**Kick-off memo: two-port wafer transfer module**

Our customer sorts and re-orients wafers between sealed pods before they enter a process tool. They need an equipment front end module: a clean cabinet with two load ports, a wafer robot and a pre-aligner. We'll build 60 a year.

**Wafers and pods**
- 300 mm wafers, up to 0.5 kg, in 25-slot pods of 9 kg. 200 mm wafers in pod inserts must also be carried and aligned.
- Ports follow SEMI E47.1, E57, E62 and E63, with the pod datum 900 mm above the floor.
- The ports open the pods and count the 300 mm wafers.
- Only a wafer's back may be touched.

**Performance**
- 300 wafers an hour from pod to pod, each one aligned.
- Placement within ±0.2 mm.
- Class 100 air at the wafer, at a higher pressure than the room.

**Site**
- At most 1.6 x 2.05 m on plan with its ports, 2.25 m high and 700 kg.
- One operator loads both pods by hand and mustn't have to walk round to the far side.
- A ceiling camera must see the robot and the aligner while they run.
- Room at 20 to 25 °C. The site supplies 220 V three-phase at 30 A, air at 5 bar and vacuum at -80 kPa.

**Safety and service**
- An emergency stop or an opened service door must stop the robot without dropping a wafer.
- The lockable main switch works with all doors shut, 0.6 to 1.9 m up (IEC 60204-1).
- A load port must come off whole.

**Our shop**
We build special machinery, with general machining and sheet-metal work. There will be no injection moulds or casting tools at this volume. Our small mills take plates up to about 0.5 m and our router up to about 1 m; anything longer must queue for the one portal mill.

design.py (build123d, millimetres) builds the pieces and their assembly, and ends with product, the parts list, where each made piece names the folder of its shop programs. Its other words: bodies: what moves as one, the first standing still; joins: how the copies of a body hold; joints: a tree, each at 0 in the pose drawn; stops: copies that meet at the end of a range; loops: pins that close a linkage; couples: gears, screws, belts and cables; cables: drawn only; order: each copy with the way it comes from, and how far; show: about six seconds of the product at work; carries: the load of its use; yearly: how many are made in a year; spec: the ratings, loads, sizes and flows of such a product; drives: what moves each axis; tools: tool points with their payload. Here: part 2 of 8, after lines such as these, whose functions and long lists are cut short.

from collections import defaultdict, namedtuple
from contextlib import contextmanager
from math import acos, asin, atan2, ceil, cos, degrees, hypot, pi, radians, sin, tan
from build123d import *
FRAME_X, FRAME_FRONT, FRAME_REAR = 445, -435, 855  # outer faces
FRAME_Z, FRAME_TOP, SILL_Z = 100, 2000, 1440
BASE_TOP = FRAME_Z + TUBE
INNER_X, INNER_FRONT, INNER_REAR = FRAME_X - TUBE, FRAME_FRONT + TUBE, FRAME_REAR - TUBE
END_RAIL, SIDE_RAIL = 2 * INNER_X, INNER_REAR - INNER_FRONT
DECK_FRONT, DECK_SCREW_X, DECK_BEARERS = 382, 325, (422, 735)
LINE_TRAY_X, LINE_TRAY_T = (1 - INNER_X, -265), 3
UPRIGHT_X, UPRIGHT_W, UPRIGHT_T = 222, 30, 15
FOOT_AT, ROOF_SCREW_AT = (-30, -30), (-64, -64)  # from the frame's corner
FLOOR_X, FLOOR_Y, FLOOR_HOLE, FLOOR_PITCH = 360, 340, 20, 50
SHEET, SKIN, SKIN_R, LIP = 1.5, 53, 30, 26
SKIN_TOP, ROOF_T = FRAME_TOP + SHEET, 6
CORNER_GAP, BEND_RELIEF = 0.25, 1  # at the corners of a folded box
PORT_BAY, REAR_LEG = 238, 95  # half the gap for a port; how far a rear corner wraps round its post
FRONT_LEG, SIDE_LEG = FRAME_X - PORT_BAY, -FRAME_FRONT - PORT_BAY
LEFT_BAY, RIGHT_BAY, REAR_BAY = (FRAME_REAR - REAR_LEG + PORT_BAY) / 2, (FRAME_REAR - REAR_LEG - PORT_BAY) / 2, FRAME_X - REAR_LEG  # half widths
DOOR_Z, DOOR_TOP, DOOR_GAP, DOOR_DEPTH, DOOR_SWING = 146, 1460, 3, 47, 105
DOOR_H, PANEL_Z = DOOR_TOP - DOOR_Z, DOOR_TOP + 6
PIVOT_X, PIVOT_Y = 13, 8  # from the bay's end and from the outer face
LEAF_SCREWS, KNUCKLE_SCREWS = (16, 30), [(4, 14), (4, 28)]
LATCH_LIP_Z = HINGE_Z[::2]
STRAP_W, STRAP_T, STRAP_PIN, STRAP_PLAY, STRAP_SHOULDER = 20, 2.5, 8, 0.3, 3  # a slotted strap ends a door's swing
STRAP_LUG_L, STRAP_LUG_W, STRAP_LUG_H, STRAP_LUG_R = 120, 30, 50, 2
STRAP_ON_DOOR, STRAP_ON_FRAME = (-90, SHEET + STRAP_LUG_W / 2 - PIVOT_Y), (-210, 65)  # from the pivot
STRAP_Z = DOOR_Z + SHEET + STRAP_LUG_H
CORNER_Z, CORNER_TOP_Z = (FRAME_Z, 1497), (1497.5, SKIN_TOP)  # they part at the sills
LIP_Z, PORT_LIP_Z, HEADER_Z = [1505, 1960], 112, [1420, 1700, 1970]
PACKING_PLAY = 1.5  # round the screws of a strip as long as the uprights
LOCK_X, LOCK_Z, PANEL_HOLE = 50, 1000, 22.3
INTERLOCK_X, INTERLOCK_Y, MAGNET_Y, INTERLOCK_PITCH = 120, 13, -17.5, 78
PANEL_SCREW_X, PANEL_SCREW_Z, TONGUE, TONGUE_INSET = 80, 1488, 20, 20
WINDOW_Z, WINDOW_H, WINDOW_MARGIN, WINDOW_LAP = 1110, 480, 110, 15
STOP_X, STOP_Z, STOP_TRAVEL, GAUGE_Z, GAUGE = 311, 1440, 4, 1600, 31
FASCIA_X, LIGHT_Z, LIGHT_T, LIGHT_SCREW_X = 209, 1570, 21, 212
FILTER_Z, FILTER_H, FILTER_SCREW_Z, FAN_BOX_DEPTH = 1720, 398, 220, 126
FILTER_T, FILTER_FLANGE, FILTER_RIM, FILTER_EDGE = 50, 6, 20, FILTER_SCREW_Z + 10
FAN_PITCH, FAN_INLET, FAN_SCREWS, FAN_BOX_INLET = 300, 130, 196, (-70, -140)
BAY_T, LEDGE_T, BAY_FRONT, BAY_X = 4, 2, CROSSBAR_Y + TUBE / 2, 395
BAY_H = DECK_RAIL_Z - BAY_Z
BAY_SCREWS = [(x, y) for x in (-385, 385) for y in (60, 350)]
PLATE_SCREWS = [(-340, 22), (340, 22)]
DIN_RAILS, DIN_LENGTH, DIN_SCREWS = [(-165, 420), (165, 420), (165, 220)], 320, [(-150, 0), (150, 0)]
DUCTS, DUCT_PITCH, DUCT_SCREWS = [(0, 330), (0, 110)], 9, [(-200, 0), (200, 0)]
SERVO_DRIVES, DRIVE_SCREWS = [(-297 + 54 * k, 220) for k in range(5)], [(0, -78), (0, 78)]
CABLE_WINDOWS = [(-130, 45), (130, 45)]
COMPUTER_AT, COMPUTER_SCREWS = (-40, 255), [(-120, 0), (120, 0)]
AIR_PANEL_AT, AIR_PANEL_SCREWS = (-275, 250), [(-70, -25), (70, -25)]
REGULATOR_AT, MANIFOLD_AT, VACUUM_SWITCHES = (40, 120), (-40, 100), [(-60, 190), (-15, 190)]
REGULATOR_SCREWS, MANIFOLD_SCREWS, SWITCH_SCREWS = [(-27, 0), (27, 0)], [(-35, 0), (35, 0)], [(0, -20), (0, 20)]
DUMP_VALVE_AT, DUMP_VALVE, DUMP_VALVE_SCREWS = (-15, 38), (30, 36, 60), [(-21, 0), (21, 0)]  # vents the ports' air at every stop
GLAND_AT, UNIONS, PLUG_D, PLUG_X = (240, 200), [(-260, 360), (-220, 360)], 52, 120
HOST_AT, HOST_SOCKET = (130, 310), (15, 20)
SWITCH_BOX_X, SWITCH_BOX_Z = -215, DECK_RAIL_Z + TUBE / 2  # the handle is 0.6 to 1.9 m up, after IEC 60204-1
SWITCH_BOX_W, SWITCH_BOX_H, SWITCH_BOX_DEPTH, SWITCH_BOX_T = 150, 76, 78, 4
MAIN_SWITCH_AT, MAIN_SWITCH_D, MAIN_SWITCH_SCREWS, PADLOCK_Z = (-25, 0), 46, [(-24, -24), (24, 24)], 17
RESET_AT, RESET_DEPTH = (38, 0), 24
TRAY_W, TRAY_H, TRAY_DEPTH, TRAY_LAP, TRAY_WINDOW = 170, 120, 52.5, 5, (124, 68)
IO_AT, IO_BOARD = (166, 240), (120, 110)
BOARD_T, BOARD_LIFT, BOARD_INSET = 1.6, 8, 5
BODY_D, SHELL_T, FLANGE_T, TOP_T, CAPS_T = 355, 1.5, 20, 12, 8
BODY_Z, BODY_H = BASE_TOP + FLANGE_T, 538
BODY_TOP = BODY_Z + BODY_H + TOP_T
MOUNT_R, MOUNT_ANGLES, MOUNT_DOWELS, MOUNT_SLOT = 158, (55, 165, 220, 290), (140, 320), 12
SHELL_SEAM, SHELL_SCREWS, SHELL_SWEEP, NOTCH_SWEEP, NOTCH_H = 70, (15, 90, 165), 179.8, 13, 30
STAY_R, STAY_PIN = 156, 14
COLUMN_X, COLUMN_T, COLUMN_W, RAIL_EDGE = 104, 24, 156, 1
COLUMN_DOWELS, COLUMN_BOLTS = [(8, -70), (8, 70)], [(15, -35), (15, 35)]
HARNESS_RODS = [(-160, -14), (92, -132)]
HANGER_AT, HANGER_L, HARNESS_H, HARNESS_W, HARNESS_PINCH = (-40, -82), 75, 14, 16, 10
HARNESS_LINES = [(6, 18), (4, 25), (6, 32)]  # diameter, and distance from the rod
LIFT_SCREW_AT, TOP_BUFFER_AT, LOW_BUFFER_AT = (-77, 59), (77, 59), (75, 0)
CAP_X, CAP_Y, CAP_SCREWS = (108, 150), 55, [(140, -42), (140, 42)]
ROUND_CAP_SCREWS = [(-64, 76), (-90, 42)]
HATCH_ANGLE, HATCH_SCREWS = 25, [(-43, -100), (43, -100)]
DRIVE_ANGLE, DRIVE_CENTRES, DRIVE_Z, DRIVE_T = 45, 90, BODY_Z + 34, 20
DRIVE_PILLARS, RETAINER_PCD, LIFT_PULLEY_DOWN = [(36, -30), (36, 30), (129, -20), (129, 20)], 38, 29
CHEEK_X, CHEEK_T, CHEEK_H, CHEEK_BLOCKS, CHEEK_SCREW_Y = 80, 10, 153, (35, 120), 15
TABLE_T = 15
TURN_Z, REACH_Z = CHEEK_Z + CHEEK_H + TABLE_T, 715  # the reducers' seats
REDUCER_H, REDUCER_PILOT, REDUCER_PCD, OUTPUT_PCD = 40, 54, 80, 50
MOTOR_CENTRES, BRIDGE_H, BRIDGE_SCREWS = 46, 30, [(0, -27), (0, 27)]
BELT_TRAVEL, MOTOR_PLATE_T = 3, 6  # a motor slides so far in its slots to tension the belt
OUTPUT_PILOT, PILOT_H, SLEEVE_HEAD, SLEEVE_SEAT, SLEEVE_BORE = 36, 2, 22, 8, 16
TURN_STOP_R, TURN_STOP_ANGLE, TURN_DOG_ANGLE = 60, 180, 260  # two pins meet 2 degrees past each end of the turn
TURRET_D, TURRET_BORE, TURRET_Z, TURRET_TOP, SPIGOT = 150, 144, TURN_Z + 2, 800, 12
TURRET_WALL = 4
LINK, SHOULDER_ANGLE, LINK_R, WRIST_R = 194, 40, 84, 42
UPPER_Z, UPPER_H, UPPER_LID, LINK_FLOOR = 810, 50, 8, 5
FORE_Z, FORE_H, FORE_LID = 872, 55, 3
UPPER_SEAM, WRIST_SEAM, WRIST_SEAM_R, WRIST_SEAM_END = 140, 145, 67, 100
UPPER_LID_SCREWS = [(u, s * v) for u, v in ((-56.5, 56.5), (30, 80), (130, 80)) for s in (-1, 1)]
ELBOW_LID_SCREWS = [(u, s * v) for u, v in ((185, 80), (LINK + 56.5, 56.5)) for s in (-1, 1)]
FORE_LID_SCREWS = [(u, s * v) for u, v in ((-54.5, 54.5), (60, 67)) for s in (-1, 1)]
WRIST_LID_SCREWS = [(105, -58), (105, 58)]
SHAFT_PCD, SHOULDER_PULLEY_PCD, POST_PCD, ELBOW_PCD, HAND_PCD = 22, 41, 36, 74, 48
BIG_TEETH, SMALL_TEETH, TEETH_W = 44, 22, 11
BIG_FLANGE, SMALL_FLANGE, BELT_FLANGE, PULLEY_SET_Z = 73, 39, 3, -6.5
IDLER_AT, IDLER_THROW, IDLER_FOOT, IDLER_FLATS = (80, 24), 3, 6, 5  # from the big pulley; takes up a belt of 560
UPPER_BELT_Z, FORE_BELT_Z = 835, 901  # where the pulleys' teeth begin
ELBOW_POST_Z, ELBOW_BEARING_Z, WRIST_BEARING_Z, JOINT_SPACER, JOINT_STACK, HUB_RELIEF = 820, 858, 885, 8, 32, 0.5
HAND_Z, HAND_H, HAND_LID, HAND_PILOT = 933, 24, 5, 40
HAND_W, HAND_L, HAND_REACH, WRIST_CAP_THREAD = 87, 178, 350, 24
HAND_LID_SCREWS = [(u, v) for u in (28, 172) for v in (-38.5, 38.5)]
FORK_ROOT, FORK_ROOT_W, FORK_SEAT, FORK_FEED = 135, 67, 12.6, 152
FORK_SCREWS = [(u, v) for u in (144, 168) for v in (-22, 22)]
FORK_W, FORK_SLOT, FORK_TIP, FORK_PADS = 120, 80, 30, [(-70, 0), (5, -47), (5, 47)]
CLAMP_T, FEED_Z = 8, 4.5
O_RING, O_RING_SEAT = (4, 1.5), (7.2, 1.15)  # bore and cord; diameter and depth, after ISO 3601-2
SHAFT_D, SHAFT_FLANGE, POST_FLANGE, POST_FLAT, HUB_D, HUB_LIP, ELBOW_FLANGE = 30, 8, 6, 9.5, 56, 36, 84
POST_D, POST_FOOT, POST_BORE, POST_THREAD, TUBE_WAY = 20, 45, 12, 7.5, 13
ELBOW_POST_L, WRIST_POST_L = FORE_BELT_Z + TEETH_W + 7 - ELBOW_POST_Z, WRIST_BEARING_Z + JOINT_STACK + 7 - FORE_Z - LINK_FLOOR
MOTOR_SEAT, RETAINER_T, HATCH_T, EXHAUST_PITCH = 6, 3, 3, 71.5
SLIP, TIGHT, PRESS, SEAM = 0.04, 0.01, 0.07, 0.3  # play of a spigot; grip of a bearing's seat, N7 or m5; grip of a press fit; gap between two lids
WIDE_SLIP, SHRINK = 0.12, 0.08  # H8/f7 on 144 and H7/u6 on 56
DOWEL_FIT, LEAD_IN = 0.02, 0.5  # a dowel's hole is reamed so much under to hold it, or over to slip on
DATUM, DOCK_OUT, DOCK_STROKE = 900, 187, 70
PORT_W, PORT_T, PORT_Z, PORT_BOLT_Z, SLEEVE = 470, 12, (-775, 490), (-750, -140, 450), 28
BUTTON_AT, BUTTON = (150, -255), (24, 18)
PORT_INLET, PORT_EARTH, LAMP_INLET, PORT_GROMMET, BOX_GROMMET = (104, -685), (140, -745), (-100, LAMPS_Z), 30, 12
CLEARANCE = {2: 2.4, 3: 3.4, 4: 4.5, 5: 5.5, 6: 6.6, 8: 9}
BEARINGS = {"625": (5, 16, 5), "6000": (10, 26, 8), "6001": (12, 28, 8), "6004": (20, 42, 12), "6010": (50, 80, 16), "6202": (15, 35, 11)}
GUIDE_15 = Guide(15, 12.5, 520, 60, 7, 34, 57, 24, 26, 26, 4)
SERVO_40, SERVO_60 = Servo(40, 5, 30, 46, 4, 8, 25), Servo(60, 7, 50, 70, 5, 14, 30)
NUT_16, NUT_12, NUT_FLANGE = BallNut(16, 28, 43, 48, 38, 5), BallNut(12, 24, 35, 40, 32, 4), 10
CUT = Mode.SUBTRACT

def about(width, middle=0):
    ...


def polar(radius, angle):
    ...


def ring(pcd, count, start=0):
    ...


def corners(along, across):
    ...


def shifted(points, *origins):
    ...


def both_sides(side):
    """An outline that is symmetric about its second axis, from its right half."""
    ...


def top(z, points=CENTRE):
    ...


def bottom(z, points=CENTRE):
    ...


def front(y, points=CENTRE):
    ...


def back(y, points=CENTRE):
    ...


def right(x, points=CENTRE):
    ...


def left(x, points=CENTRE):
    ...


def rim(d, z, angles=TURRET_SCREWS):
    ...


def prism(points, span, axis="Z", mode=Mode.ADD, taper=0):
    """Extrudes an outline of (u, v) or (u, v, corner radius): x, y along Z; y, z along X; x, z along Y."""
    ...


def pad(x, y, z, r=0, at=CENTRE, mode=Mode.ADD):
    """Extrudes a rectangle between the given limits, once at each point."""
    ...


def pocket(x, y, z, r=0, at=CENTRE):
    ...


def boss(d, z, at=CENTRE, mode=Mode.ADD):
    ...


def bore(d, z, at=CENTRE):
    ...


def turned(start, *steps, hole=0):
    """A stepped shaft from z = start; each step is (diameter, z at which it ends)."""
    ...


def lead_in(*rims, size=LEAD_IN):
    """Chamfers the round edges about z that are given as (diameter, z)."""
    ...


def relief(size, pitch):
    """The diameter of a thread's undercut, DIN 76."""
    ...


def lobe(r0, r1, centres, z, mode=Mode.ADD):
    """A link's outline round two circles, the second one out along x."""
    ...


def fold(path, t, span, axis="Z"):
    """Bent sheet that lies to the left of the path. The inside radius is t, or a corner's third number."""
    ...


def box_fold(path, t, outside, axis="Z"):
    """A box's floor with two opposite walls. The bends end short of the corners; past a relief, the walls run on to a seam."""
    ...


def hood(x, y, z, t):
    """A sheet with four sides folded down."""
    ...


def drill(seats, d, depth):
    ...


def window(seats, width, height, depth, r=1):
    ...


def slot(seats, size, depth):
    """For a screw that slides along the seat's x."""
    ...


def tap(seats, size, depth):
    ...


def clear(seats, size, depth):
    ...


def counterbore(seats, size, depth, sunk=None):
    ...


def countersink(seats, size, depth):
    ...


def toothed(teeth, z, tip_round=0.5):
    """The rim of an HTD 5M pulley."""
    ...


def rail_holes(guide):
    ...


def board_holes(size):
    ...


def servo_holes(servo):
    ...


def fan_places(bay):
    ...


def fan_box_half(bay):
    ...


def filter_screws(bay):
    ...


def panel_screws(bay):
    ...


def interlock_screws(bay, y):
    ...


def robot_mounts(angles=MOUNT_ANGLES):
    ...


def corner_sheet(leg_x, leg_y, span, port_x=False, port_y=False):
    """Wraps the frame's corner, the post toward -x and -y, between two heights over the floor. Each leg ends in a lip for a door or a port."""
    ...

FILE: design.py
def make_rear_corner_top():
    return corner_sheet(REAR_LEG, REAR_LEG, CORNER_TOP_Z)


def make_left_corner_top():
    return corner_sheet(FRONT_LEG, SIDE_LEG, CORNER_TOP_Z, port_x=True)


def make_right_corner_top():
    return corner_sheet(SIDE_LEG, FRONT_LEG, CORNER_TOP_Z, port_x=True, port_y=True)


def corner_sole(leg_x, leg_y):
    inside, x, y = SKIN - SHEET, SHEET - leg_x, SHEET - leg_y
    with BuildPart() as sole:
        prism([(0, 0), (0, y), (inside, y, SHEET), (inside, inside, SKIN_R - SHEET), (x, inside, SHEET), (x, 0)], (0, SHEET))
    return sole.part


def make_rear_corner_sole():
    return corner_sole(REAR_LEG, REAR_LEG)


def make_front_corner_sole():
    return corner_sole(FRONT_LEG, SIDE_LEG)


def make_door_jamb():
    """Beside the side port, where no corner gives the right door its lip. The bay's end is x = 0."""
    with BuildPart() as jamb:
        fold([(LIP, 0), (-0.5, 0), (-0.5, -SKIN)], SHEET, (0, FRAME_TOP - FRAME_Z))
        clear(back(0, [(PIVOT_X, z - FRAME_Z) for z in LATCH_LIP_Z + LIP_Z]), 5, SHEET)
    return jamb.part


def make_port_packing():
    """Stands in for a corner's lip on the side port's rear upright."""
    with BuildPart() as strip:
        pad(about(UPRIGHT_W), (-SHEET, 0), (FRAME_Z, FRAME_TOP))
        drill(back(0, [(0, z) for z in (PORT_LIP_Z, *HEADER_Z)]), 5 + PACKING_PLAY, SHEET)
        drill(back(0, [(0, DATUM + z) for z in PORT_BOLT_Z]), 8 + PACKING_PLAY, SHEET)
    return strip.part


def service_door(bay, glazed):
    """A pan with its face on y = 0, hinged at +x. Its window."""
    half, knuckle = bay - DOOR_GAP, bay - PIVOT_X - 7.5
    slots = [(x + dx, 60 + 16 * k) for x, _ in fan_places(bay) for dx in (-70, 70) for k in range(6)]
    with BuildPart() as door:
        box_fold([(-half, DOOR_DEPTH), (-half, 0), (half, 0), (half, DOOR_DEPTH)], SHEET, (0, DOOR_H))
        box_fold([(DOOR_DEPTH, DOOR_H), (0, DOOR_H), (0, 0), (DOOR_DEPTH, 0)], SHEET, (-half, knuckle), "X")
        window(front(0, slots), 120, 7, SHEET, 3)
        if glazed:
            window(front(0, [(0, WINDOW_Z - DOOR_Z)]), 2 * (bay - WINDOW_MARGIN), WINDOW_H, SHEET, 20)
        else:
            window(front(0, [(SWITCH_BOX_X, SWITCH_BOX_Z - DOOR_Z)]), TRAY_W - 2 * TRAY_LAP, TRAY_H - 2 * TRAY_LAP, SHEET, 5)
        drill(front(0, [(LOCK_X - bay, LOCK_Z - DOOR_Z)]), PANEL_HOLE, SHEET)
        clear(right(half, [(PIVOT_Y + y, h) for y, z in KNUCKLE_SCREWS for h in (z, DOOR_H - z)]), 3, SHEET)
        clear(top(DOOR_H, interlock_screws(bay, SKIN + MAGNET_Y)), 4, SHEET)
    return door.part


def make_left_door():
    return service_door(LEFT_BAY, glazed=True)


def make_rear_door():
    return service_door(REAR_BAY, glazed=False)


def make_right_door():
    return service_door(RIGHT_BAY, glazed=True)


def make_door_strap():
    """Turns on the door about its origin; its slot runs on the frame's pin, and ends where the door is open."""
    shut, wide = ((Vector(STRAP_ON_FRAME) - Vector(STRAP_ON_DOOR).rotate(Axis.Z, angle)).length for angle in (0, DOOR_SWING))
    start, end, hole = round(shut) - 3, round(wide - STRAP_PLAY / 2, 1), STRAP_PIN + STRAP_PLAY
    with BuildPart() as strap:
        with BuildSketch() as plan:
            SlotCenterPoint((end / 2, 0), (end, 0), STRAP_W)
            SlotCenterPoint(((start + end) / 2, 0), (end, 0), hole, mode=CUT)
            Circle(hole / 2, mode=CUT)
        extrude(plan.sketch, STRAP_T)
    return strap.part


def make_strap_lug():
    """Welded into a door's lower fold, where it spreads the strap's pull."""
    with BuildPart() as lug:
        pad(about(STRAP_LUG_L), about(STRAP_LUG_W), about(STRAP_LUG_H))
        fillet(lug.edges().filter_by(Axis.X), STRAP_LUG_R)
        tap(top(STRAP_LUG_H / 2), 6, 14)
    return lug.part


def make_strap_boss():
    height = STRAP_Z - BASE_TOP
    with BuildPart() as post:
        boss(STRAP_W, (0, height))
        lead_in((STRAP_W, 0), (STRAP_W, height))
        tap(top(height), 6, height)
    return post.part


def make_switch_tray():
    """Sunk into the rear door, so that the main switch is worked with the door shut. Its rim is z = 0."""
    with BuildPart() as tray:
        hood(about(TRAY_W), about(TRAY_H), (0, TRAY_DEPTH), SHEET)
        window(top(TRAY_DEPTH), *TRAY_WINDOW, SHEET, 3)
    return tray.part


def pane(bay):
    with BuildPart() as sheet:
        pad(about(2 * (bay - WINDOW_MARGIN + WINDOW_LAP)), about(WINDOW_H + 2 * WINDOW_LAP), (0, 5), 20)
    return sheet.part


def make_left_window():
    return pane(LEFT_BAY)


def make_right_window():
    return pane(RIGHT_BAY)


def upper_panel(bay, fans):
    """A pan with its face on y = 0. Its tongue hooks over the top rail; its lower lip is screwed to the sill through the face."""
    half, bend, height = bay - DOOR_GAP, 2 * SHEET, SKIN_TOP - PANEL_Z
    screws = shifted(panel_screws(bay), (0, -PANEL_Z))
    with BuildPart() as panel:
        box_fold([(-half, SKIN - SHEET), (-half, 0), (half, 0), (half, SKIN - SHEET)], SHEET, (0, height))
        box_fold([(SKIN - SHEET, height), (0, height), (0, 0), (DOOR_DEPTH, 0)], SHEET, about(2 * half), "X")
        fold([(DOOR_DEPTH, 0), (SKIN, 0), (SKIN, 34)], SHEET, about(2 * (bay - LIP - 2)), "X")
        pad(about(2 * (bay - (TONGUE_INSET if bay != REAR_BAY else DOOR_GAP + bend))), (SKIN - SHEET, SKIN + TONGUE), (height - SHEET, height))
        clear(back(SKIN, screws), 5, SHEET)
        drill(front(0, screws), 11, SHEET)
        if fans:  # air inlets, too narrow for a finger (ISO 13857)
            window(front(0, [(x, FILTER_Z - PANEL_Z + 10 * k) for x, _ in fan_places(bay) for k in range(-9, 10)]), 200, 6, SHEET, 2)
        else:
            window(front(0, [(0, GAUGE_Z - PANEL_Z)]), GAUGE, GAUGE, SHEET, 0.5)
    return panel.part


def make_left_panel():
    return upper_panel(LEFT_BAY, fans=True)


def make_rear_panel():
    return upper_panel(REAR_BAY, fans=True)


def make_right_panel():
    return upper_panel(RIGHT_BAY, fans=False)


def header_screws():
    return [(x, z - DATUM - PORT_Z[1]) for x in about(2 * UPRIGHT_X) for z in HEADER_Z]


def make_port_header():
    """Closes the wall above a port."""
    with BuildPart() as header:
        pad(about(PORT_W), (-SHEET, 0), (0, SKIN_TOP - DATUM - PORT_Z[1]))
        clear(back(0, header_screws()), 5, SHEET)
    return header.part


def fascia(flange):
    depth, height = SKIN - UPRIGHT_T - 2 * SHEET, SKIN_TOP - DATUM - PORT_Z[1]
    with BuildPart() as cover:
        fold(both_sides([(-PORT_W / 2, -SHEET), (-FASCIA_X, -SHEET), (-FASCIA_X, -depth)]), SHEET, (0, height - 2 * SHEET))
        if flange:
            fold([(flange - depth, height), (-depth, height), (-depth, height - 10)], SHEET, about(2 * FASCIA_X - 4 * SHEET), "X")
        clear(back(0, header_screws()), 5, SHEET)
    return cover.part


def make_front_fascia():
    return fascia(flange=0)


def make_side_fascia():
    return fascia(flange=20)


def make_roof():
    """Clear lid over the room that the wall units fill with filtered air"""
    length = FRAME_REAR - FRAME_FRONT
    with BuildPart() as roof:
        pad(about(2 * (FRAME_X + SKIN)), about(length + 2 * SKIN), (0, ROOF_T), SKIN_R)
        for (x, y), d in ((FOOT_AT, 17), (ROOF_SCREW_AT, 6.5)):
            bore(d, (0, ROOF_T), corners(2 * (FRAME_X + x), length + 2 * y))
    return roof.part


def fan_box(bay):
    """Pressure box of a fan filter unit, open toward +y. The filter's gasket lies on a flange that runs all round. The corners' caulk isn't drawn"""
    half, high, flat = fan_box_half(bay), FILTER_H / 2, SHEET + BEND_RELIEF
    with BuildPart() as box:
        box_fold([(0, FILTER_EDGE), (0, high), (-FAN_BOX_DEPTH, high), (-FAN_BOX_DEPTH, -high), (0, -high), (0, -FILTER_EDGE)], SHEET, about(2 * half), "X")
        box_fold(both_sides([(-half - FILTER_RIM, 0), (-half, 0), (-half, -FAN_BOX_DEPTH)]), SHEET, about(FILTER_H))
        for z in ((high + flat, FILTER_EDGE), (-FILTER_EDGE, -high - flat)):
            pad(about(2 * (half + FILTER_RIM)), (0, SHEET), z)
        pad(about(FILTER_RIM - flat), (0, SHEET), about(2 * (high + flat - SEAM)), at=ring(2 * half + FILTER_RIM + flat, 2))
        drill(front(-FAN_BOX_DEPTH, fan_places(bay)), FAN_INLET, SHEET)
        clear(front(-FAN_BOX_DEPTH, shifted(corners(FAN_SCREWS, FAN_SCREWS), *fan_places(bay))), 4, SHEET)
        clear(front(0, filter_screws(bay)), 5, SHEET)
        drill(left(-half, [FAN_BOX_INLET]), BOX_GROMMET, SHEET)
    return box.part


def make_left_fan_box():
    return fan_box(LEFT_BAY)


def make_rear_fan_box():
    return fan_box(REAR_BAY)


# ================================================================ electrical bay
def make_bay_floor():
    """Its origin is the middle of its front edge."""
    with BuildPart() as floor:
        pad(about(2 * BAY_X), (0, INNER_REAR - BAY_FRONT - 1), (0, BAY_T), 2)
        window(top(BAY_T, [(20 * k, 110) for k in range(-14, 15)]), 8, 100, BAY_T, 3)
        clear(top(BAY_T, BAY_SCREWS), 5, BAY_T)
        tap(top(BAY_T, PLATE_SCREWS + shifted(COMPUTER_SCREWS, COMPUTER_AT) + shifted([(x, -y) for x, y in AIR_PANEL_SCREWS], AIR_PANEL_AT)), 4, BAY_T)
        bore(25.3, (0, BAY_T), [GLAND_AT])
        bore(16.3, (0, BAY_T), UNIONS)
        window(top(BAY_T, [HOST_AT]), *HOST_SOCKET, BAY_T, 0.5)
    return floor.part


def make_electrical_plate():
    """Carries the switchgear on its +y face and parts the bay from the robot's room."""
    flange = 35
    fixings = shifted(DIN_SCREWS, *DIN_RAILS) + shifted(DUCT_SCREWS, *DUCTS) + shifted(DRIVE_SCREWS, *SERVO_DRIVES)
    with BuildPart() as plate:
        fold([(flange, BAY_H), (0, BAY_H), (0, 0), (flange, 0)], BAY_T, about(END_RAIL - 6), "X")
        window(front(0, CABLE_WINDOWS), 120, 40, BAY_T, 15)
        tap(front(0, [(-x, z) for x, z in fixings]), 4, BAY_T)
        clear(top(BAY_H, PLATE_SCREWS) + bottom(0, PLATE_SCREWS), 4, BAY_T)
    return plate.part


def make_floor_ledge():
    """Closes the floor over the lines, from the electrical plate on y = 0."""
    with BuildPart() as ledge:
        fold([(FLOOR_Y + 1 - BAY_FRONT, 0), (0, 0), (0, 20)], LEDGE_T, about(END_RAIL - 6), "X")
    return ledge.part


def make_line_tray():
    """Under the deck's notch: carries the aligner's lines, and keeps what is dropped out of the switchgear."""
    with BuildPart() as tray:
        pad(LINE_TRAY_X, (DECK_BEARERS[0] + 10, DECK_BEARERS[1] - 10), (-LINE_TRAY_T, 0), 3)
    return tray.part


def make_switch_box():
    """Stands on the rear deck bearer. Its face is z = 0."""
    half = SWITCH_BOX_W / 2
    with BuildPart() as box:
        fold(both_sides([(half, -SWITCH_BOX_DEPTH), (half, 0)]), SWITCH_BOX_T, about(SWITCH_BOX_H), "Y")
        drill(top(0, [MAIN_SWITCH_AT]), MAIN_SWITCH_D + 1, SWITCH_BOX_T)
        tap(top(0, shifted(MAIN_SWITCH_SCREWS, MAIN_SWITCH_AT)), 4, SWITCH_BOX_T)
        window(top(0, [RESET_AT]), *BUTTON, SWITCH_BOX_T)
    return box.part


def make_air_panel():
    width, height, foot = 170, 230, 40
    with BuildPart() as panel:
        fold([(-foot, 0), (BAY_T, 0), (BAY_T, height)], BAY_T, about(width), "X")
        clear(bottom(0, AIR_PANEL_SCREWS), 4, BAY_T)
        tap(front(0, shifted(REGULATOR_SCREWS, REGULATOR_AT) + shifted(MANIFOLD_SCREWS, MANIFOLD_AT) + shifted(SWITCH_SCREWS, *VACUUM_SWITCHES)), 4, BAY_T)
        tap(front(0, shifted(DUMP_VALVE_SCREWS, DUMP_VALVE_AT)), 4, BAY_T)
    return panel.part


def board(size):
    with BuildPart() as laminate:
        pad(about(size[0]), about(size[1]), (0, BOARD_T), 2)
        bore(3.2, (0, BOARD_T), board_holes(size))
    return laminate.part


def make_interface_board():
    return board(IO_BOARD)


# ================================================================ robot
def column_points(points):
    return [(side * (COLUMN_X + x), y) for side in (-1, 1) for x, y in points]


def stay_points(*offsets):
    return [tuple(Vector(STAY_R, v).rotate(Axis.Z, a))[:2] for a in (0, 120, 240) for v in offsets]


def shell_angles():
    return [SHELL_SEAM + half + a for half in (0, 180) for a in SHELL_SCREWS]


def drive_pillars():
    return shifted([tuple(Vector(p).rotate(Axis.Z, DRIVE_ANGLE))[:2] for p in DRIVE_PILLARS], LIFT_SCREW_AT)


def make_robot_flange():
    """One dowel of the base plate locates it; the other, in a radial slot, only sets its heading."""
    d = BODY_D - 2 * SHELL_T
    with BuildPart() as flange:
        boss(d, (0, FLANGE_T))
        bore(76, (0, FLANGE_T))  # exhaust
        clear(top(FLANGE_T, robot_mounts()), 8, FLANGE_T)
        counterbore(bottom(0, column_points(COLUMN_BOLTS) + stay_points(0)), 6, FLANGE_T)
        counterbore(bottom(0, HARNESS_RODS), 4, FLANGE_T)
        bore(5 + DOWEL_FIT, (0, FLANGE_T), column_points(COLUMN_DOWELS))
        bore(8 + DOWEL_FIT, (0, FLANGE_T), [polar(MOUNT_R, MOUNT_DOWELS[0])])
        with BuildSketch():
            with PolarLocations(MOUNT_R, 1, MOUNT_DOWELS[1]):
                SlotOverall(MOUNT_SLOT, 8 + SLIP)
        extrude(amount=FLANGE_T, mode=CUT)
        tap(top(FLANGE_T, drive_pillars()), 5, 14)
        tap(top(FLANGE_T, [LOW_BUFFER_AT]), 6, 12)
        tap(top(FLANGE_T, corners(EXHAUST_PITCH, EXHAUST_PITCH)), 4, 13)
        tap(rim(d, FLANGE_T / 2, shell_angles()), 4, 9)
    return flange.part


def make_robot_top():
    """The ball screw's upper bearing floats in a plain bore, H7."""
    d = BODY_D - 2 * SHELL_T
    hatch = Rot(0, 0, HATCH_ANGLE)
    with BuildPart() as plate:
        boss(d, (0, TOP_T))
        bore(TURRET_D + 3, (0, TOP_T))
        bore(BEARINGS["6000"][1], (0, TOP_T), [LIFT_SCREW_AT])
        lead_in((BEARINGS["6000"][1], 0))
        window([hatch * Pos(0, HATCH_SCREWS[0][1], TOP_T)], 70, 30, TOP_T, 8)
        counterbore(top(TOP_T, column_points(COLUMN_BOLTS) + stay_points(0)), 6, TOP_T)
        counterbore(top(TOP_T, HARNESS_RODS), 4, TOP_T)
        bore(5 + DOWEL_FIT, (0, TOP_T), stay_points(-STAY_PIN, STAY_PIN) + column_points(COLUMN_DOWELS))
        clear(top(TOP_T, both_sides(CAP_SCREWS) + ROUND_CAP_SCREWS), 3, TOP_T)
        tap([hatch * seat for seat in top(TOP_T, HATCH_SCREWS)], 4, TOP_T)
        tap(bottom(0, [TOP_BUFFER_AT]), 6, 7)
        tap(rim(d, TOP_T / 2, shell_angles()), 4, 9)
    return plate.part


def shell_half(notched):
    """Half of the body's cover; the lines go in through a notch at its seam."""
    height, seam = BODY_TOP - BASE_TOP, (180 - SHELL_SWEEP) / 2
    wall, notch = (seam, SHELL_SWEEP, 0, height, Mode.ADD), (180 - NOTCH_SWEEP, NOTCH_SWEEP, FLANGE_T, NOTCH_H, CUT)
    with BuildPart() as shell:
        for start, sweep, z, high, mode in (wall, notch) if notched else (wall,):
            with BuildSketch(Plane.XZ.rotated((0, 0, start))) as section:
                with Locations((BODY_D / 2, z)):
                    Rectangle(SHELL_T, high, align=(Align.MAX, Align.MIN))
            revolve(section.sketch, Axis.Z, sweep, mode=mode)
        clear(rim(BODY_D, FLANGE_T / 2, SHELL_SCREWS) + rim(BODY_D, height - TOP_T / 2, SHELL_SCREWS), 4, 2 * SHELL_T)
    return shell.part


def make_robot_shell():
    return shell_half(notched=True)


def make_plain_shell():
    return shell_half(notched=False)


def make_guide_column():
    """The rail lies on x = 0, against the edge of a shallow groove."""
    with BuildPart() as column:
        pad((-RAIL_EDGE, COLUMN_T), about(COLUMN_W), (0, BODY_H))
        pocket((-RAIL_EDGE, 0), (-GUIDE_15.rail_w / 2, GUIDE_15.rail_w), (0, BODY_H))
        window(right(COLUMN_T, [(y, BODY_H / 2) for y in (-42, 42)]), 48, BODY_H - 80, COLUMN_T - 8, 12)
        tap(left(0, [(0, BODY_H / 2 + z) for z in rail_holes(GUIDE_15)]), 4, 12)
        tap(top(BODY_H, COLUMN_BOLTS) + bottom(0, COLUMN_BOLTS), 6, 18)
        drill(top(BODY_H, COLUMN_DOWELS) + bottom(0, COLUMN_DOWELS), 5 - DOWEL_FIT, 20)
    return column.part


def make_body_stay():
    with BuildPart() as stay:
        pad(about(15), about(40), (0, BODY_H))
        tap(top(BODY_H) + bottom(0), 6, 18)
        drill(top(BODY_H, [(0, -STAY_PIN), (0, STAY_PIN)]), 5 - DOWEL_FIT, 20)
    return stay.part


def pillar(d, length, size):
    with BuildPart() as rod:
        boss(d, (0, length))
        lead_in((d, 0), (d, length))
        tap(top(length) + bottom(0), size, 3 * size)
    return rod.part


def make_harness_rod():
    return pillar(10, BODY_H, 4)


def make_harness_hanger():
    """Holds the moving end of the lines' arch under the lift table"""
    return pillar(10, HANGER_L, 4)


def pinch_screw():
    return right(HARNESS_W / 2, [(HARNESS_PINCH, HARNESS_H / 2)])


def make_harness_clamp():
    """One screw draws its slit shut on a rod and on the lift's three lines"""
    z, end = (0, HARNESS_H), HARNESS_LINES[-1][1] + 6
    with BuildPart() as clamp:
        pad(about(HARNESS_W), (-HARNESS_W / 2, end), z, 5)
        bore(10, z)
        for d, y in HARNESS_LINES:
            bore(d, z, [(0, y)])
        pocket(about(1.5), (0, end), z)
        drill(pinch_screw(), 2.8, HARNESS_W)
        drill(pinch_screw(), 3.8, HARNESS_W / 2)
    return clamp.part


def make_left_column_cap():
    x0, x1, toe_x, toe_y = -CAP_X[1], -CAP_X[0], -75, (-65, -35)
    with BuildPart() as cap:
        prism([(x0, toe_y[0], 4), (toe_x, toe_y[0], 4), (toe_x, toe_y[1], 4), (x1, toe_y[1], 4), (x1, CAP_Y, 4), (x0, CAP_Y, 4)], (0, CAPS_T))
        tap(bottom(0, [(-x, y) for x, y in CAP_SCREWS]), 3, 6)
    return cap.part


def make_right_column_cap():
    with BuildPart() as cap:
        pad(CAP_X, about(2 * CAP_Y), (0, CAPS_T), 4)
        tap(bottom(0, CAP_SCREWS), 3, 6)
    return cap.part


def make_bearing_cap():
    axis = (-LIFT_SCREW_AT[0], -LIFT_SCREW_AT[1])
    with BuildPart() as cap:
        boss(60, (0, CAPS_T))
        bore(TURRET_D + 4, (0, CAPS_T), [axis])
        tap(bottom(0, shifted(ROUND_CAP_SCREWS, axis)), 3, 6)
    return cap.part


def make_cable_hatch():
    with BuildPart() as hatch:
        pad(about(96), (-124, -66), (0, HATCH_T), 3)
        bore(TURRET_D + 4, (0, HATCH_T))
        clear(top(HATCH_T, HATCH_SCREWS), 4, HATCH_T)
    return hatch.part


def make_lift_drive_plate():
    """Holds the ball screw's fixed bearings at the origin, and the lift motor in slots out along x."""
    _, outside, width = BEARINGS["6001"]
    motor = [(DRIVE_CENTRES, 0)]
    side = [(-24, 12), (-10, 26), (28, 37), (124, 37), (136, 25)]
    with BuildPart() as plate:
        prism([(x, -y, 6) for x, y in side] + [(x, y, 6) for x, y in reversed(side)], (0, DRIVE_T))
        bore(outside, (DRIVE_T - 2 * width, DRIVE_T))
        bore(23, (0, DRIVE_T))
        lead_in((outside, DRIVE_T))
        pocket(about(SERVO_60.side + BELT_TRAVEL + 1), (-40, 40), (MOTOR_SEAT, DRIVE_T), at=motor)
        bore(SERVO_60.pilot + BELT_TRAVEL + 1, (0, MOTOR_SEAT), motor)
        slot(bottom(0, shifted(servo_holes(SERVO_60), *motor)), 5, MOTOR_SEAT)
        tap(top(DRIVE_T, ring(RETAINER_PCD, 3)), 3, 8)
        clear(top(DRIVE_T, DRIVE_PILLARS), 5, DRIVE_T)
    return plate.part


def make_lift_motor_plate():
    """Takes the motor's screws under the slots"""
    with BuildPart() as plate:
        pad(about(SERVO_60.side + 4), about(SERVO_60.side + 4), (0, MOTOR_PLATE_T), 6)
        bore(42, (0, MOTOR_PLATE_T))
        tap(bottom(0, servo_holes(SERVO_60)), 5, MOTOR_PLATE_T)
    return plate.part


def make_bearing_retainer():
    with BuildPart() as retainer:
        turned(0, (46, RETAINER_T), hole=23)
        clear(top(RETAINER_T, ring(RETAINER_PCD, 3)), 3, RETAINER_T)
    return retainer.part


def cheek_screws():
    return shifted(corners(GUIDE_15.across, GUIDE_15.along), *[(0, z) for z in CHEEK_BLOCKS])


def make_lift_cheek():
    """The guide blocks lie on x = 0."""
    with BuildPart() as cheek:
        pad((-CHEEK_T, 0), about(50), (0, CHEEK_H))
        counterbore(left(-CHEEK_T, cheek_screws()), 4, CHEEK_T)
        tap(top(CHEEK_H, [(-CHEEK_T / 2, y) for y in about(2 * CHEEK_SCREW_Y)]), 5, 13)
    return cheek.part


def reducer_seat():
    """Pilot and threads for a reducer on z = 0, and slots for its motor's bridge below."""
    bore(REDUCER_PILOT, (-TABLE_T, 0))
    lead_in((REDUCER_PILOT, 0))
    tap(top(0, ring(REDUCER_PCD, 6)), 4, TABLE_T)
    slot(top(0, shifted(BRIDGE_SCREWS, (MOTOR_CENTRES, 0))), 5, TABLE_T)


def make_lift_table():
    edge, half, (x, y) = CHEEK_X + 2, 56, HANGER_AT
    side = [(edge, -half, 8), (edge, 32, 8), (101, 38, 12), (101, 84, 20), (54, 84, 12), (44, half, 8)]
    ear = [(x - 14, -half, 8), (x - 9, y - 9, 8), (x + 9, y - 9, 8), (x + 14, -half, 8)]
    with BuildPart() as table:
        prism(both_sides(side) + ear, (-TABLE_T, 0))
        reducer_seat()
        bore(BEARINGS["6000"][1] + 1, (-TABLE_T, 0), [LIFT_SCREW_AT])  # passes over the ball screw's upper bearing
        bore(8 - DOWEL_FIT, (-TABLE_T, 0), [polar(TURN_STOP_R, TURN_STOP_ANGLE)])
        tap(top(0, shifted(ring(NUT_16.pcd, 4, 45), LIFT_SCREW_AT)), 5, TABLE_T)
        counterbore(top(0, corners(2 * CHEEK_X - CHEEK_T, 2 * CHEEK_SCREW_Y)), 5, TABLE_T)
        clear(top(0, [HANGER_AT]), 4, TABLE_T)
    return table.part


def make_motor_bridge():
    """The motor's flange lies on z = 0; the belt runs between the legs."""
    with BuildPart() as bridge:
        prism(both_sides([(11, -33, 4), (21, -19, 4), (21, 19, 4), (11, 33, 4)]), (0, BRIDGE_H))
        pocket((-22, 22), (-22, 22), (MOTOR_SEAT, BRIDGE_H))
        bore(SERVO_40.pilot + 1, (0, MOTOR_SEAT))
        tap(bottom(0, servo_holes(SERVO_40)), 4, MOTOR_SEAT)
        tap(top(BRIDGE_H, BRIDGE_SCREWS), 5, 14)
    return bridge.part


def reducer_spigot():
    """Centres on a reducer's output at z = 0, and holds the cable sleeve."""
    end = LEAD_IN - PILOT_H
    boss(OUTPUT_PILOT - SLIP, (end, 0))
    bore(SLEEVE_HEAD, (end, SLEEVE_SEAT))
    lead_in((OUTPUT_PILOT, end), (SLEEVE_HEAD, end))


def make_cable_sleeve():
    """Keeps the lines off the reducer's fast hollow shaft"""
    head, length, d = 8, 90, 19
    with BuildPart() as guard:
        turned(-length, (d, -head), (SLEEVE_HEAD + PRESS, 0), hole=SLEEVE_BORE)
        lead_in((SLEEVE_HEAD, 0), (SLEEVE_BORE, 0), (SLEEVE_BORE, -length), (d, -length))
    return guard.part


def make_turret_base():
    with BuildPart() as base:
        turned(0, (TURRET_BORE - SLIP, SPIGOT), hole=SLEEVE_BORE)
        lead_in((TURRET_BORE, 0), (TURRET_BORE, SPIGOT), (SLEEVE_BORE, SPIGOT))
        reducer_spigot()
        counterbore(top(SPIGOT, ring(OUTPUT_PCD, 6)), 4, SPIGOT)
        bore(8 - DOWEL_FIT, (0, SPIGOT), [polar(TURN_STOP_R, TURN_DOG_ANGLE)])
        tap(rim(TURRET_BORE, SPIGOT / 2), 3, 9)
    return base.part


def turret_screws():
    """A ring each for the base, the reach drive's plate and the head."""
    return [rim(TURRET_D, z - TURRET_Z) for z in (TURN_Z + REDUCER_H + SPIGOT / 2, REACH_Z - TABLE_T / 2, TURRET_TOP - SPIGOT / 2)]


def make_turret_tube():
    """Bored at both ends: one shoulder rests on the turret's base, the other carries the reach drive."""
    length = TURRET_TOP - TURRET_Z
    with BuildPart() as turret:
        turned(0, (TURRET_D, length), hole=TURRET_D - 2 * TURRET_WALL)
        bore(TURRET_BORE, (0, TURN_Z + REDUCER_H + SPIGOT - TURRET_Z))
        bore(TURRET_BORE, (REACH_Z - TABLE_T - TURRET_Z, length))
        lead_in((TURRET_BORE, 0), (TURRET_BORE, length))
        for seats in turret_screws():
            countersink(seats, 3, TURRET_WALL)
    return turret.part


def make_reach_drive_plate():
    d = TURRET_BORE - WIDE_SLIP
    with BuildPart() as plate:
        boss(d, (-TABLE_T, 0))
        lead_in((d, 0), (d, -TABLE_T))
        reducer_seat()
        tap(rim(TURRET_BORE, -TABLE_T / 2), 3, 9)
    return plate.part


def make_turret_head():
    """Its boss carries the shoulder bearing and centres the standing pulley."""
    journal, _, width = BEARINGS["6010"]
    seat = UPPER_Z - TURRET_TOP
    end = seat + width + PILOT_H
    with BuildPart() as head:
        turned(-SPIGOT, (TURRET_BORE - SLIP, 0), (TURRET_D, seat - 2), (57, seat), (journal + TIGHT, seat + width), (journal - SLIP, end), hole=SHAFT_D + 2)
        lead_in((TURRET_BORE, -SPIGOT), (TURRET_D, seat - 2), (journal, end))
        tap(rim(TURRET_BORE, -SPIGOT / 2), 3, 9)
        tap(top(end, ring(SHOULDER_PULLEY_PCD, 6)), 3, 12)
    return head.part


def make_shoulder_shaft():
    """Two dowels in its end carry the torque."""
    length = UPPER_Z + UPPER_H - REACH_Z - REDUCER_H
    with BuildPart() as shaft:
        turned(0, (59, SHAFT_FLANGE), (SHAFT_D, length), hole=13)
        lead_in((59, 0), (59, SHAFT_FLANGE), (SHAFT_D, length))
        reducer_spigot()
        clear(bottom(0, ring(OUTPUT_PCD, 6)), 4, SHAFT_FLANGE)
        tap(top(length, ring(SHAFT_PCD, 4, SHOULDER_ANGLE + 45)), 4, 11)
        drill(top(length, ring(SHAFT_PCD, 2, SHOULDER_ANGLE + 90)), 5 - DOWEL_FIT, 9)
        window([Rot(0, 0, SHOULDER_ANGLE) * Pos(SHAFT_D / 2, 0, length)], SHAFT_D, 7, 10)  # the vacuum tube leaves here
    return shaft.part


def make_shoulder_pulley():
    """Its hub clamps the shoulder bearing's inner ring."""
    journal, _, width = BEARINGS["6010"]
    hub = UPPER_BELT_Z - UPPER_Z - width
    with BuildPart() as pulley:
        turned(-hub, (57, -BELT_FLANGE), (BIG_FLANGE, 0))
        toothed(BIG_TEETH, (0, TEETH_W))
        bore(SHAFT_D + 2, (-hub, TEETH_W))
        bore(journal, (-hub, PILOT_H - hub))
        counterbore(top(TEETH_W, ring(SHOULDER_PULLEY_PCD, 6)), 3, hub + TEETH_W)
    return pulley.part

def make_idler_eccentric():
    """Turned about its screw with a spanner, it presses a bearing on the belt's back. The belt's middle is z = 0"""
    journal, _, width = BEARINGS["6202"]
    foot, end = -width / 2 - IDLER_FOOT, width / 2 + IDLER_FLATS
    with BuildPart() as eccentric:
        turned(foot, (19, -width / 2), (journal + TIGHT, end))
        lead_in((19, foot), (journal, end))
        pocket(about(journal), about(4), (width / 2 + 1, end), at=[(0, y) for y in about(13 + 4)])
        bore(CLEARANCE[5], (foot, end), [(IDLER_THROW, 0)])
    return eccentric.part


def idler_boss(at, belt_z):
    z = belt_z + (TEETH_W - BEARINGS["6202"][2]) / 2 - IDLER_FOOT
    boss(20, (0, z), [at])
    tap(top(z, [at]), 5, 12)


def post_seat(z):
    """Centres a joint's post at the link's far end; the vacuum tube comes in along the link."""
    bore(POST_FOOT, (z, z + PILOT_H), [(LINK, 0)])
    pocket((LINK - 50, LINK + TUBE_WAY / 2), about(TUBE_WAY), (LINK_FLOOR, z + PILOT_H), 6.4)


def make_upper_arm():
    _, outside, width = BEARINGS["6010"]
    wall, elbow, seat = 8, [(LINK, 0)], ELBOW_POST_Z - UPPER_Z
    with BuildPart() as arm:
        lobe(LINK_R, LINK_R, LINK, (0, UPPER_H))
        lobe(LINK_R - wall, LINK_R - wall, LINK, (LINK_FLOOR, UPPER_H), CUT)
        boss(outside + 14, (0, width + 3))
        bore(outside - TIGHT, (0, width))
        bore(outside - 8, (width, width + 3))
        lead_in((outside, 0))
        boss(60, (0, seat + PILOT_H), elbow)
        post_seat(seat)
        idler_boss((IDLER_AT[0] + IDLER_THROW, IDLER_AT[1]), UPPER_BELT_Z - UPPER_Z)
        tap(top(seat, shifted(ring(POST_PCD, 4, 45), *elbow)), 4, seat)
        tap(top(UPPER_H, UPPER_LID_SCREWS + ELBOW_LID_SCREWS), 3, 8)
    return arm.part


def make_shoulder_lid():
    """Takes the shoulder shaft's torque into the upper arm."""
    with BuildPart() as lid:
        lobe(LINK_R, LINK_R, LINK, (0, UPPER_LID))
        split(bisect_by=Plane.YZ.offset(UPPER_SEAM), keep=Keep.BOTTOM)
        counterbore(top(UPPER_LID, UPPER_LID_SCREWS), 3, UPPER_LID)
        counterbore(top(UPPER_LID, ring(SHAFT_PCD, 4, 45)), 4, UPPER_LID)
        bore(5 + DOWEL_FIT, (0, UPPER_LID), ring(SHAFT_PCD, 2, 90))
    return lid.part


def make_elbow_lid():
    with BuildPart() as lid:
        lobe(LINK_R, LINK_R, LINK, (0, UPPER_LID))
        split(bisect_by=Plane.YZ.offset(UPPER_SEAM + SEAM), keep=Keep.TOP)
        bore(ELBOW_FLANGE + 2, (0, UPPER_LID), [(LINK, 0)])
        counterbore(top(UPPER_LID, ELBOW_LID_SCREWS), 3, UPPER_LID)
    return lid.part


def joint_post(seat, length):
    """Hollow, with a journal for two bearings above the seat, and M20 x 1 at its end."""
    thread = length - POST_THREAD
    journal = min(seat + JOINT_STACK, thread - 2)
    pulley_seat = [(POST_D - SLIP, thread - 2)] if journal < thread - 2 else []
    turned(0, (POST_FOOT - SLIP, POST_FLANGE), (24, seat), (POST_D + TIGHT, journal), *pulley_seat, (relief(POST_D, 1), thread), (POST_D, length), hole=POST_BORE)
    lead_in((POST_FOOT, 0), (POST_FOOT, POST_FLANGE))
    lead_in((POST_D, length), (POST_BORE, 0), (POST_BORE, length), size=1)


def make_elbow_post():
    """Stands in the upper arm; the steering pulley's set screw bears on its flat."""
    with BuildPart() as post:
        joint_post(ELBOW_BEARING_Z - ELBOW_POST_Z, ELBOW_POST_L)
        clear(bottom(0, ring(POST_PCD, 4, 45)), 4, POST_FLANGE)
        pocket((POST_FLAT, 12), (-6, 6), about(7, FORE_BELT_Z + PULLEY_SET_Z - ELBOW_POST_Z))
    return post.part


def make_elbow_hub():
    """The driven pulley at its foot, the forearm on its flange. The spigot ends short of the floor of the forearm's socket."""
    seat, flange = ELBOW_BEARING_Z - UPPER_BELT_Z, FORE_Z - UPPER_BELT_Z
    end = seat + JOINT_STACK - HUB_RELIEF
    with BuildPart() as hub:
        toothed(SMALL_TEETH, (0, TEETH_W))
        turned(TEETH_W, (HUB_D, flange - 8), (ELBOW_FLANGE, flange), (HUB_D - SLIP, end))
        bore(25, (0, seat))
        bore(HUB_LIP, (seat - 2, seat))
        bore(BEARINGS["6004"][1], (seat, end))
        lead_in((HUB_D, TEETH_W), (ELBOW_FLANGE, flange), (HUB_D, end), (BEARINGS["6004"][1], end))
        tap(top(flange, ring(ELBOW_PCD, 6)), 4, 8)
    return hub.part


def make_elbow_pulley():
    """Stands on the elbow post and steers the wrist."""
    hub = FORE_BELT_Z - ELBOW_BEARING_Z - JOINT_STACK
    with BuildPart() as pulley:
        turned(-hub, (26, 1 - hub), (2 * POST_FLAT + 10, -BELT_FLANGE), (SMALL_FLANGE, 0))
        toothed(SMALL_TEETH, (0, TEETH_W))
        bore(POST_D, (-hub, TEETH_W))
        lead_in((POST_D, -hub), (POST_D, TEETH_W))
        tap(right(POST_FLAT + 5, [(0, PULLEY_SET_Z)]), 3, 6)
    return pulley.part


def sleeve(outside, inside, length):
    with BuildPart() as bush:
        turned(0, (outside, length), hole=inside)
    return bush.part


def make_inner_spacer():
    return sleeve(25, 20.1, JOINT_SPACER)


def make_outer_spacer():
    return sleeve(41.9, HUB_LIP, JOINT_SPACER)


def make_forearm():
    socket = ELBOW_BEARING_Z + JOINT_STACK - FORE_Z
    with BuildPart() as arm:
        lobe(LINK_R, WRIST_R, LINK, (0, FORE_H))
        lobe(LINK_R - 12, WRIST_R - 4, LINK, (LINK_FLOOR, FORE_H), CUT)
        boss(HUB_D + 9, (0, socket + 3))
        bore(HUB_D, (0, socket))
        bore(HUB_LIP, (socket, socket + 3))
        lead_in((HUB_D, 0))
        boss(POST_FOOT + 5, (0, LINK_FLOOR + PILOT_H), [(LINK, 0)])
        post_seat(LINK_FLOOR)
        idler_boss((LINK - IDLER_AT[0] - IDLER_THROW, -IDLER_AT[1]), FORE_BELT_Z - FORE_Z)
        clear(bottom(0, ring(ELBOW_PCD, 6)), 4, LINK_FLOOR)
        countersink(bottom(0, shifted(ring(POST_PCD, 4, 45), (LINK, 0))), 4, LINK_FLOOR)
        tap(top(FORE_H, FORE_LID_SCREWS + WRIST_LID_SCREWS), 3, 9)
    return arm.part


def wrist_patch(r, mode):
    """The part of the forearm's top that the wrist lid covers."""
    with BuildSketch() as patch:
        with Locations((WRIST_SEAM + LINK / 2, 0)):
            SlotCenterToCenter(LINK, 2 * r)
    extrude(patch.sketch, FORE_LID, mode=mode)


def make_forearm_lid():
    with BuildPart() as lid:
        lobe(LINK_R, WRIST_R, LINK, (0, FORE_LID))
        wrist_patch(WRIST_SEAM_R + SEAM, CUT)
        split(bisect_by=Plane.YZ.offset(WRIST_SEAM_END), keep=Keep.BOTTOM)
        countersink(top(FORE_LID, FORE_LID_SCREWS), 3, FORE_LID)
    return lid.part


def make_wrist_lid():
    with BuildPart() as lid:
        wrist_patch(WRIST_SEAM_R, Mode.ADD)
        pad((WRIST_SEAM_END + SEAM, LINK), about(2 * LINK_R), (0, FORE_LID))
        lobe(LINK_R, WRIST_R, LINK, (0, FORE_LID), Mode.INTERSECT)
        bore(HUB_D + 2, (0, FORE_LID), [(LINK, 0)])
        countersink(top(FORE_LID, WRIST_LID_SCREWS), 3, FORE_LID)
    return lid.part


def make_wrist_post():
    """Stands in the forearm."""
    with BuildPart() as post:
        joint_post(WRIST_BEARING_Z - FORE_Z - LINK_FLOOR, WRIST_POST_L)
        tap(bottom(0, ring(POST_PCD, 4, 45)), 4, POST_FLANGE)
        pocket((-25, 0), about(7), (0, 4.5))  # the vacuum tube enters here
    return post.part


def make_wrist_hub():
    """The wrist pulley is shrunk on from below, up to the collar; the hand sits on its spigot."""
    height, teeth, seat = HAND_Z - WRIST_BEARING_Z, FORE_BELT_Z - WRIST_BEARING_Z, BEARINGS["6004"][1]
    collar = teeth + TEETH_W + BELT_FLANGE
    with BuildPart() as hub:
        turned(0, (HUB_D - 2, teeth), (HUB_D + SHRINK, collar), (HUB_D + 3, collar + 3), (HUB_D, height), (HAND_PILOT - SLIP, height + PILOT_H), hole=HUB_LIP)
        bore(seat - TIGHT, (0, JOINT_STACK))
        lead_in((seat, 0), (HUB_D - 2, 0), (HUB_D, teeth), (HAND_PILOT, height + PILOT_H))
        tap(top(height, ring(HAND_PCD, 6, 30)), 3, 8)
    return hub.part


def make_wrist_pulley():
    height = TEETH_W + BELT_FLANGE
    with BuildPart() as pulley:
        toothed(BIG_TEETH, (0, TEETH_W))
        boss(BIG_FLANGE, (TEETH_W, height))
        bore(HUB_D, (0, height))
        lead_in((HUB_D, height))
    return pulley.part


def hand_outline(height):
    boss(HAND_W, (0, height))
    pad((0, HAND_L), about(HAND_W), (0, height))


def make_wrist_block():
    """Carries the fork on a seat at its open end."""
    half = (FORK_ROOT_W + 1) / 2
    with BuildPart() as block:
        hand_outline(HAND_H)
        bore(2 * half, (LINK_FLOOR, HAND_H))
        prism([(0, -half), (FORK_ROOT, -half, 7), (FORK_ROOT, half, 7), (0, half)], (LINK_FLOOR, HAND_H), mode=CUT)
        pocket((0, HAND_L), (-half, half), (FORK_SEAT, HAND_H))
        bore(HAND_PILOT, (0, LINK_FLOOR))
        clear(bottom(0, ring(HAND_PCD, 6, 30)), 3, LINK_FLOOR)
        tap(top(HAND_H, HAND_LID_SCREWS), 3, 8)
        tap(top(FORK_SEAT, FORK_SCREWS), 3, 10)
    return block.part


def make_hand_lid():
    with BuildPart() as lid:
        hand_outline(HAND_LID)
        tap(top(HAND_LID), WRIST_CAP_THREAD, HAND_LID)
        countersink(top(HAND_LID, HAND_LID_SCREWS), 3, HAND_LID)
    return lid.part


def make_wrist_cap():
    """Screws into the lid with M24 x 1, over the vacuum tube's bend."""
    with BuildPart() as cap:
        turned(-HAND_LID, (WRIST_CAP_THREAD, -1.5), (relief(WRIST_CAP_THREAD, 1), 0), (84, 4))
        lead_in((84, 4), size=2)
        lead_in((WRIST_CAP_THREAD, -HAND_LID))
    return cap.part


def make_fork_clamp():
    """Spreads the screws' load on the ceramic, and leads the vacuum from a barb down through an O-ring."""
    feed = [(FORK_FEED - FORK_ROOT, 0)]
    with BuildPart() as clamp:
        pad((0, HAND_L - FORK_ROOT), about(FORK_ROOT_W), (0, CLAMP_T))
        counterbore(top(CLAMP_T, shifted(FORK_SCREWS, (-FORK_ROOT, 0))), 3, CLAMP_T)
        tap(left(0, [(0, FEED_Z)]), 3, 5)
        drill(left(0, [(0, FEED_Z)]), 2.5, feed[0][0] + 5)
        drill(bottom(0, feed), 2, FEED_Z)
        drill(bottom(0, feed), *O_RING_SEAT)
    return clamp.part


def fork_blank(z):
    """About the wafer's centre, tips toward +x."""
    root, neck, shoulder, crotch = FORK_ROOT - HAND_REACH, HAND_L - HAND_REACH + 1, -150, -52
    outer, inner = FORK_W / 2, FORK_SLOT / 2
    side = [(root, FORK_ROOT_W / 2, 2), (neck, FORK_ROOT_W / 2, 1), (neck, 48), (shoulder, outer, 10), (FORK_TIP, outer, 4), (FORK_TIP, 50, 4), (12, inner, 6), (crotch, inner, 4)]
    prism([(x, -y, *r) for x, y, *r in side] + side[::-1], z)
    bore(CLEARANCE[3], z, shifted(FORK_SCREWS, (-HAND_REACH, 0)))
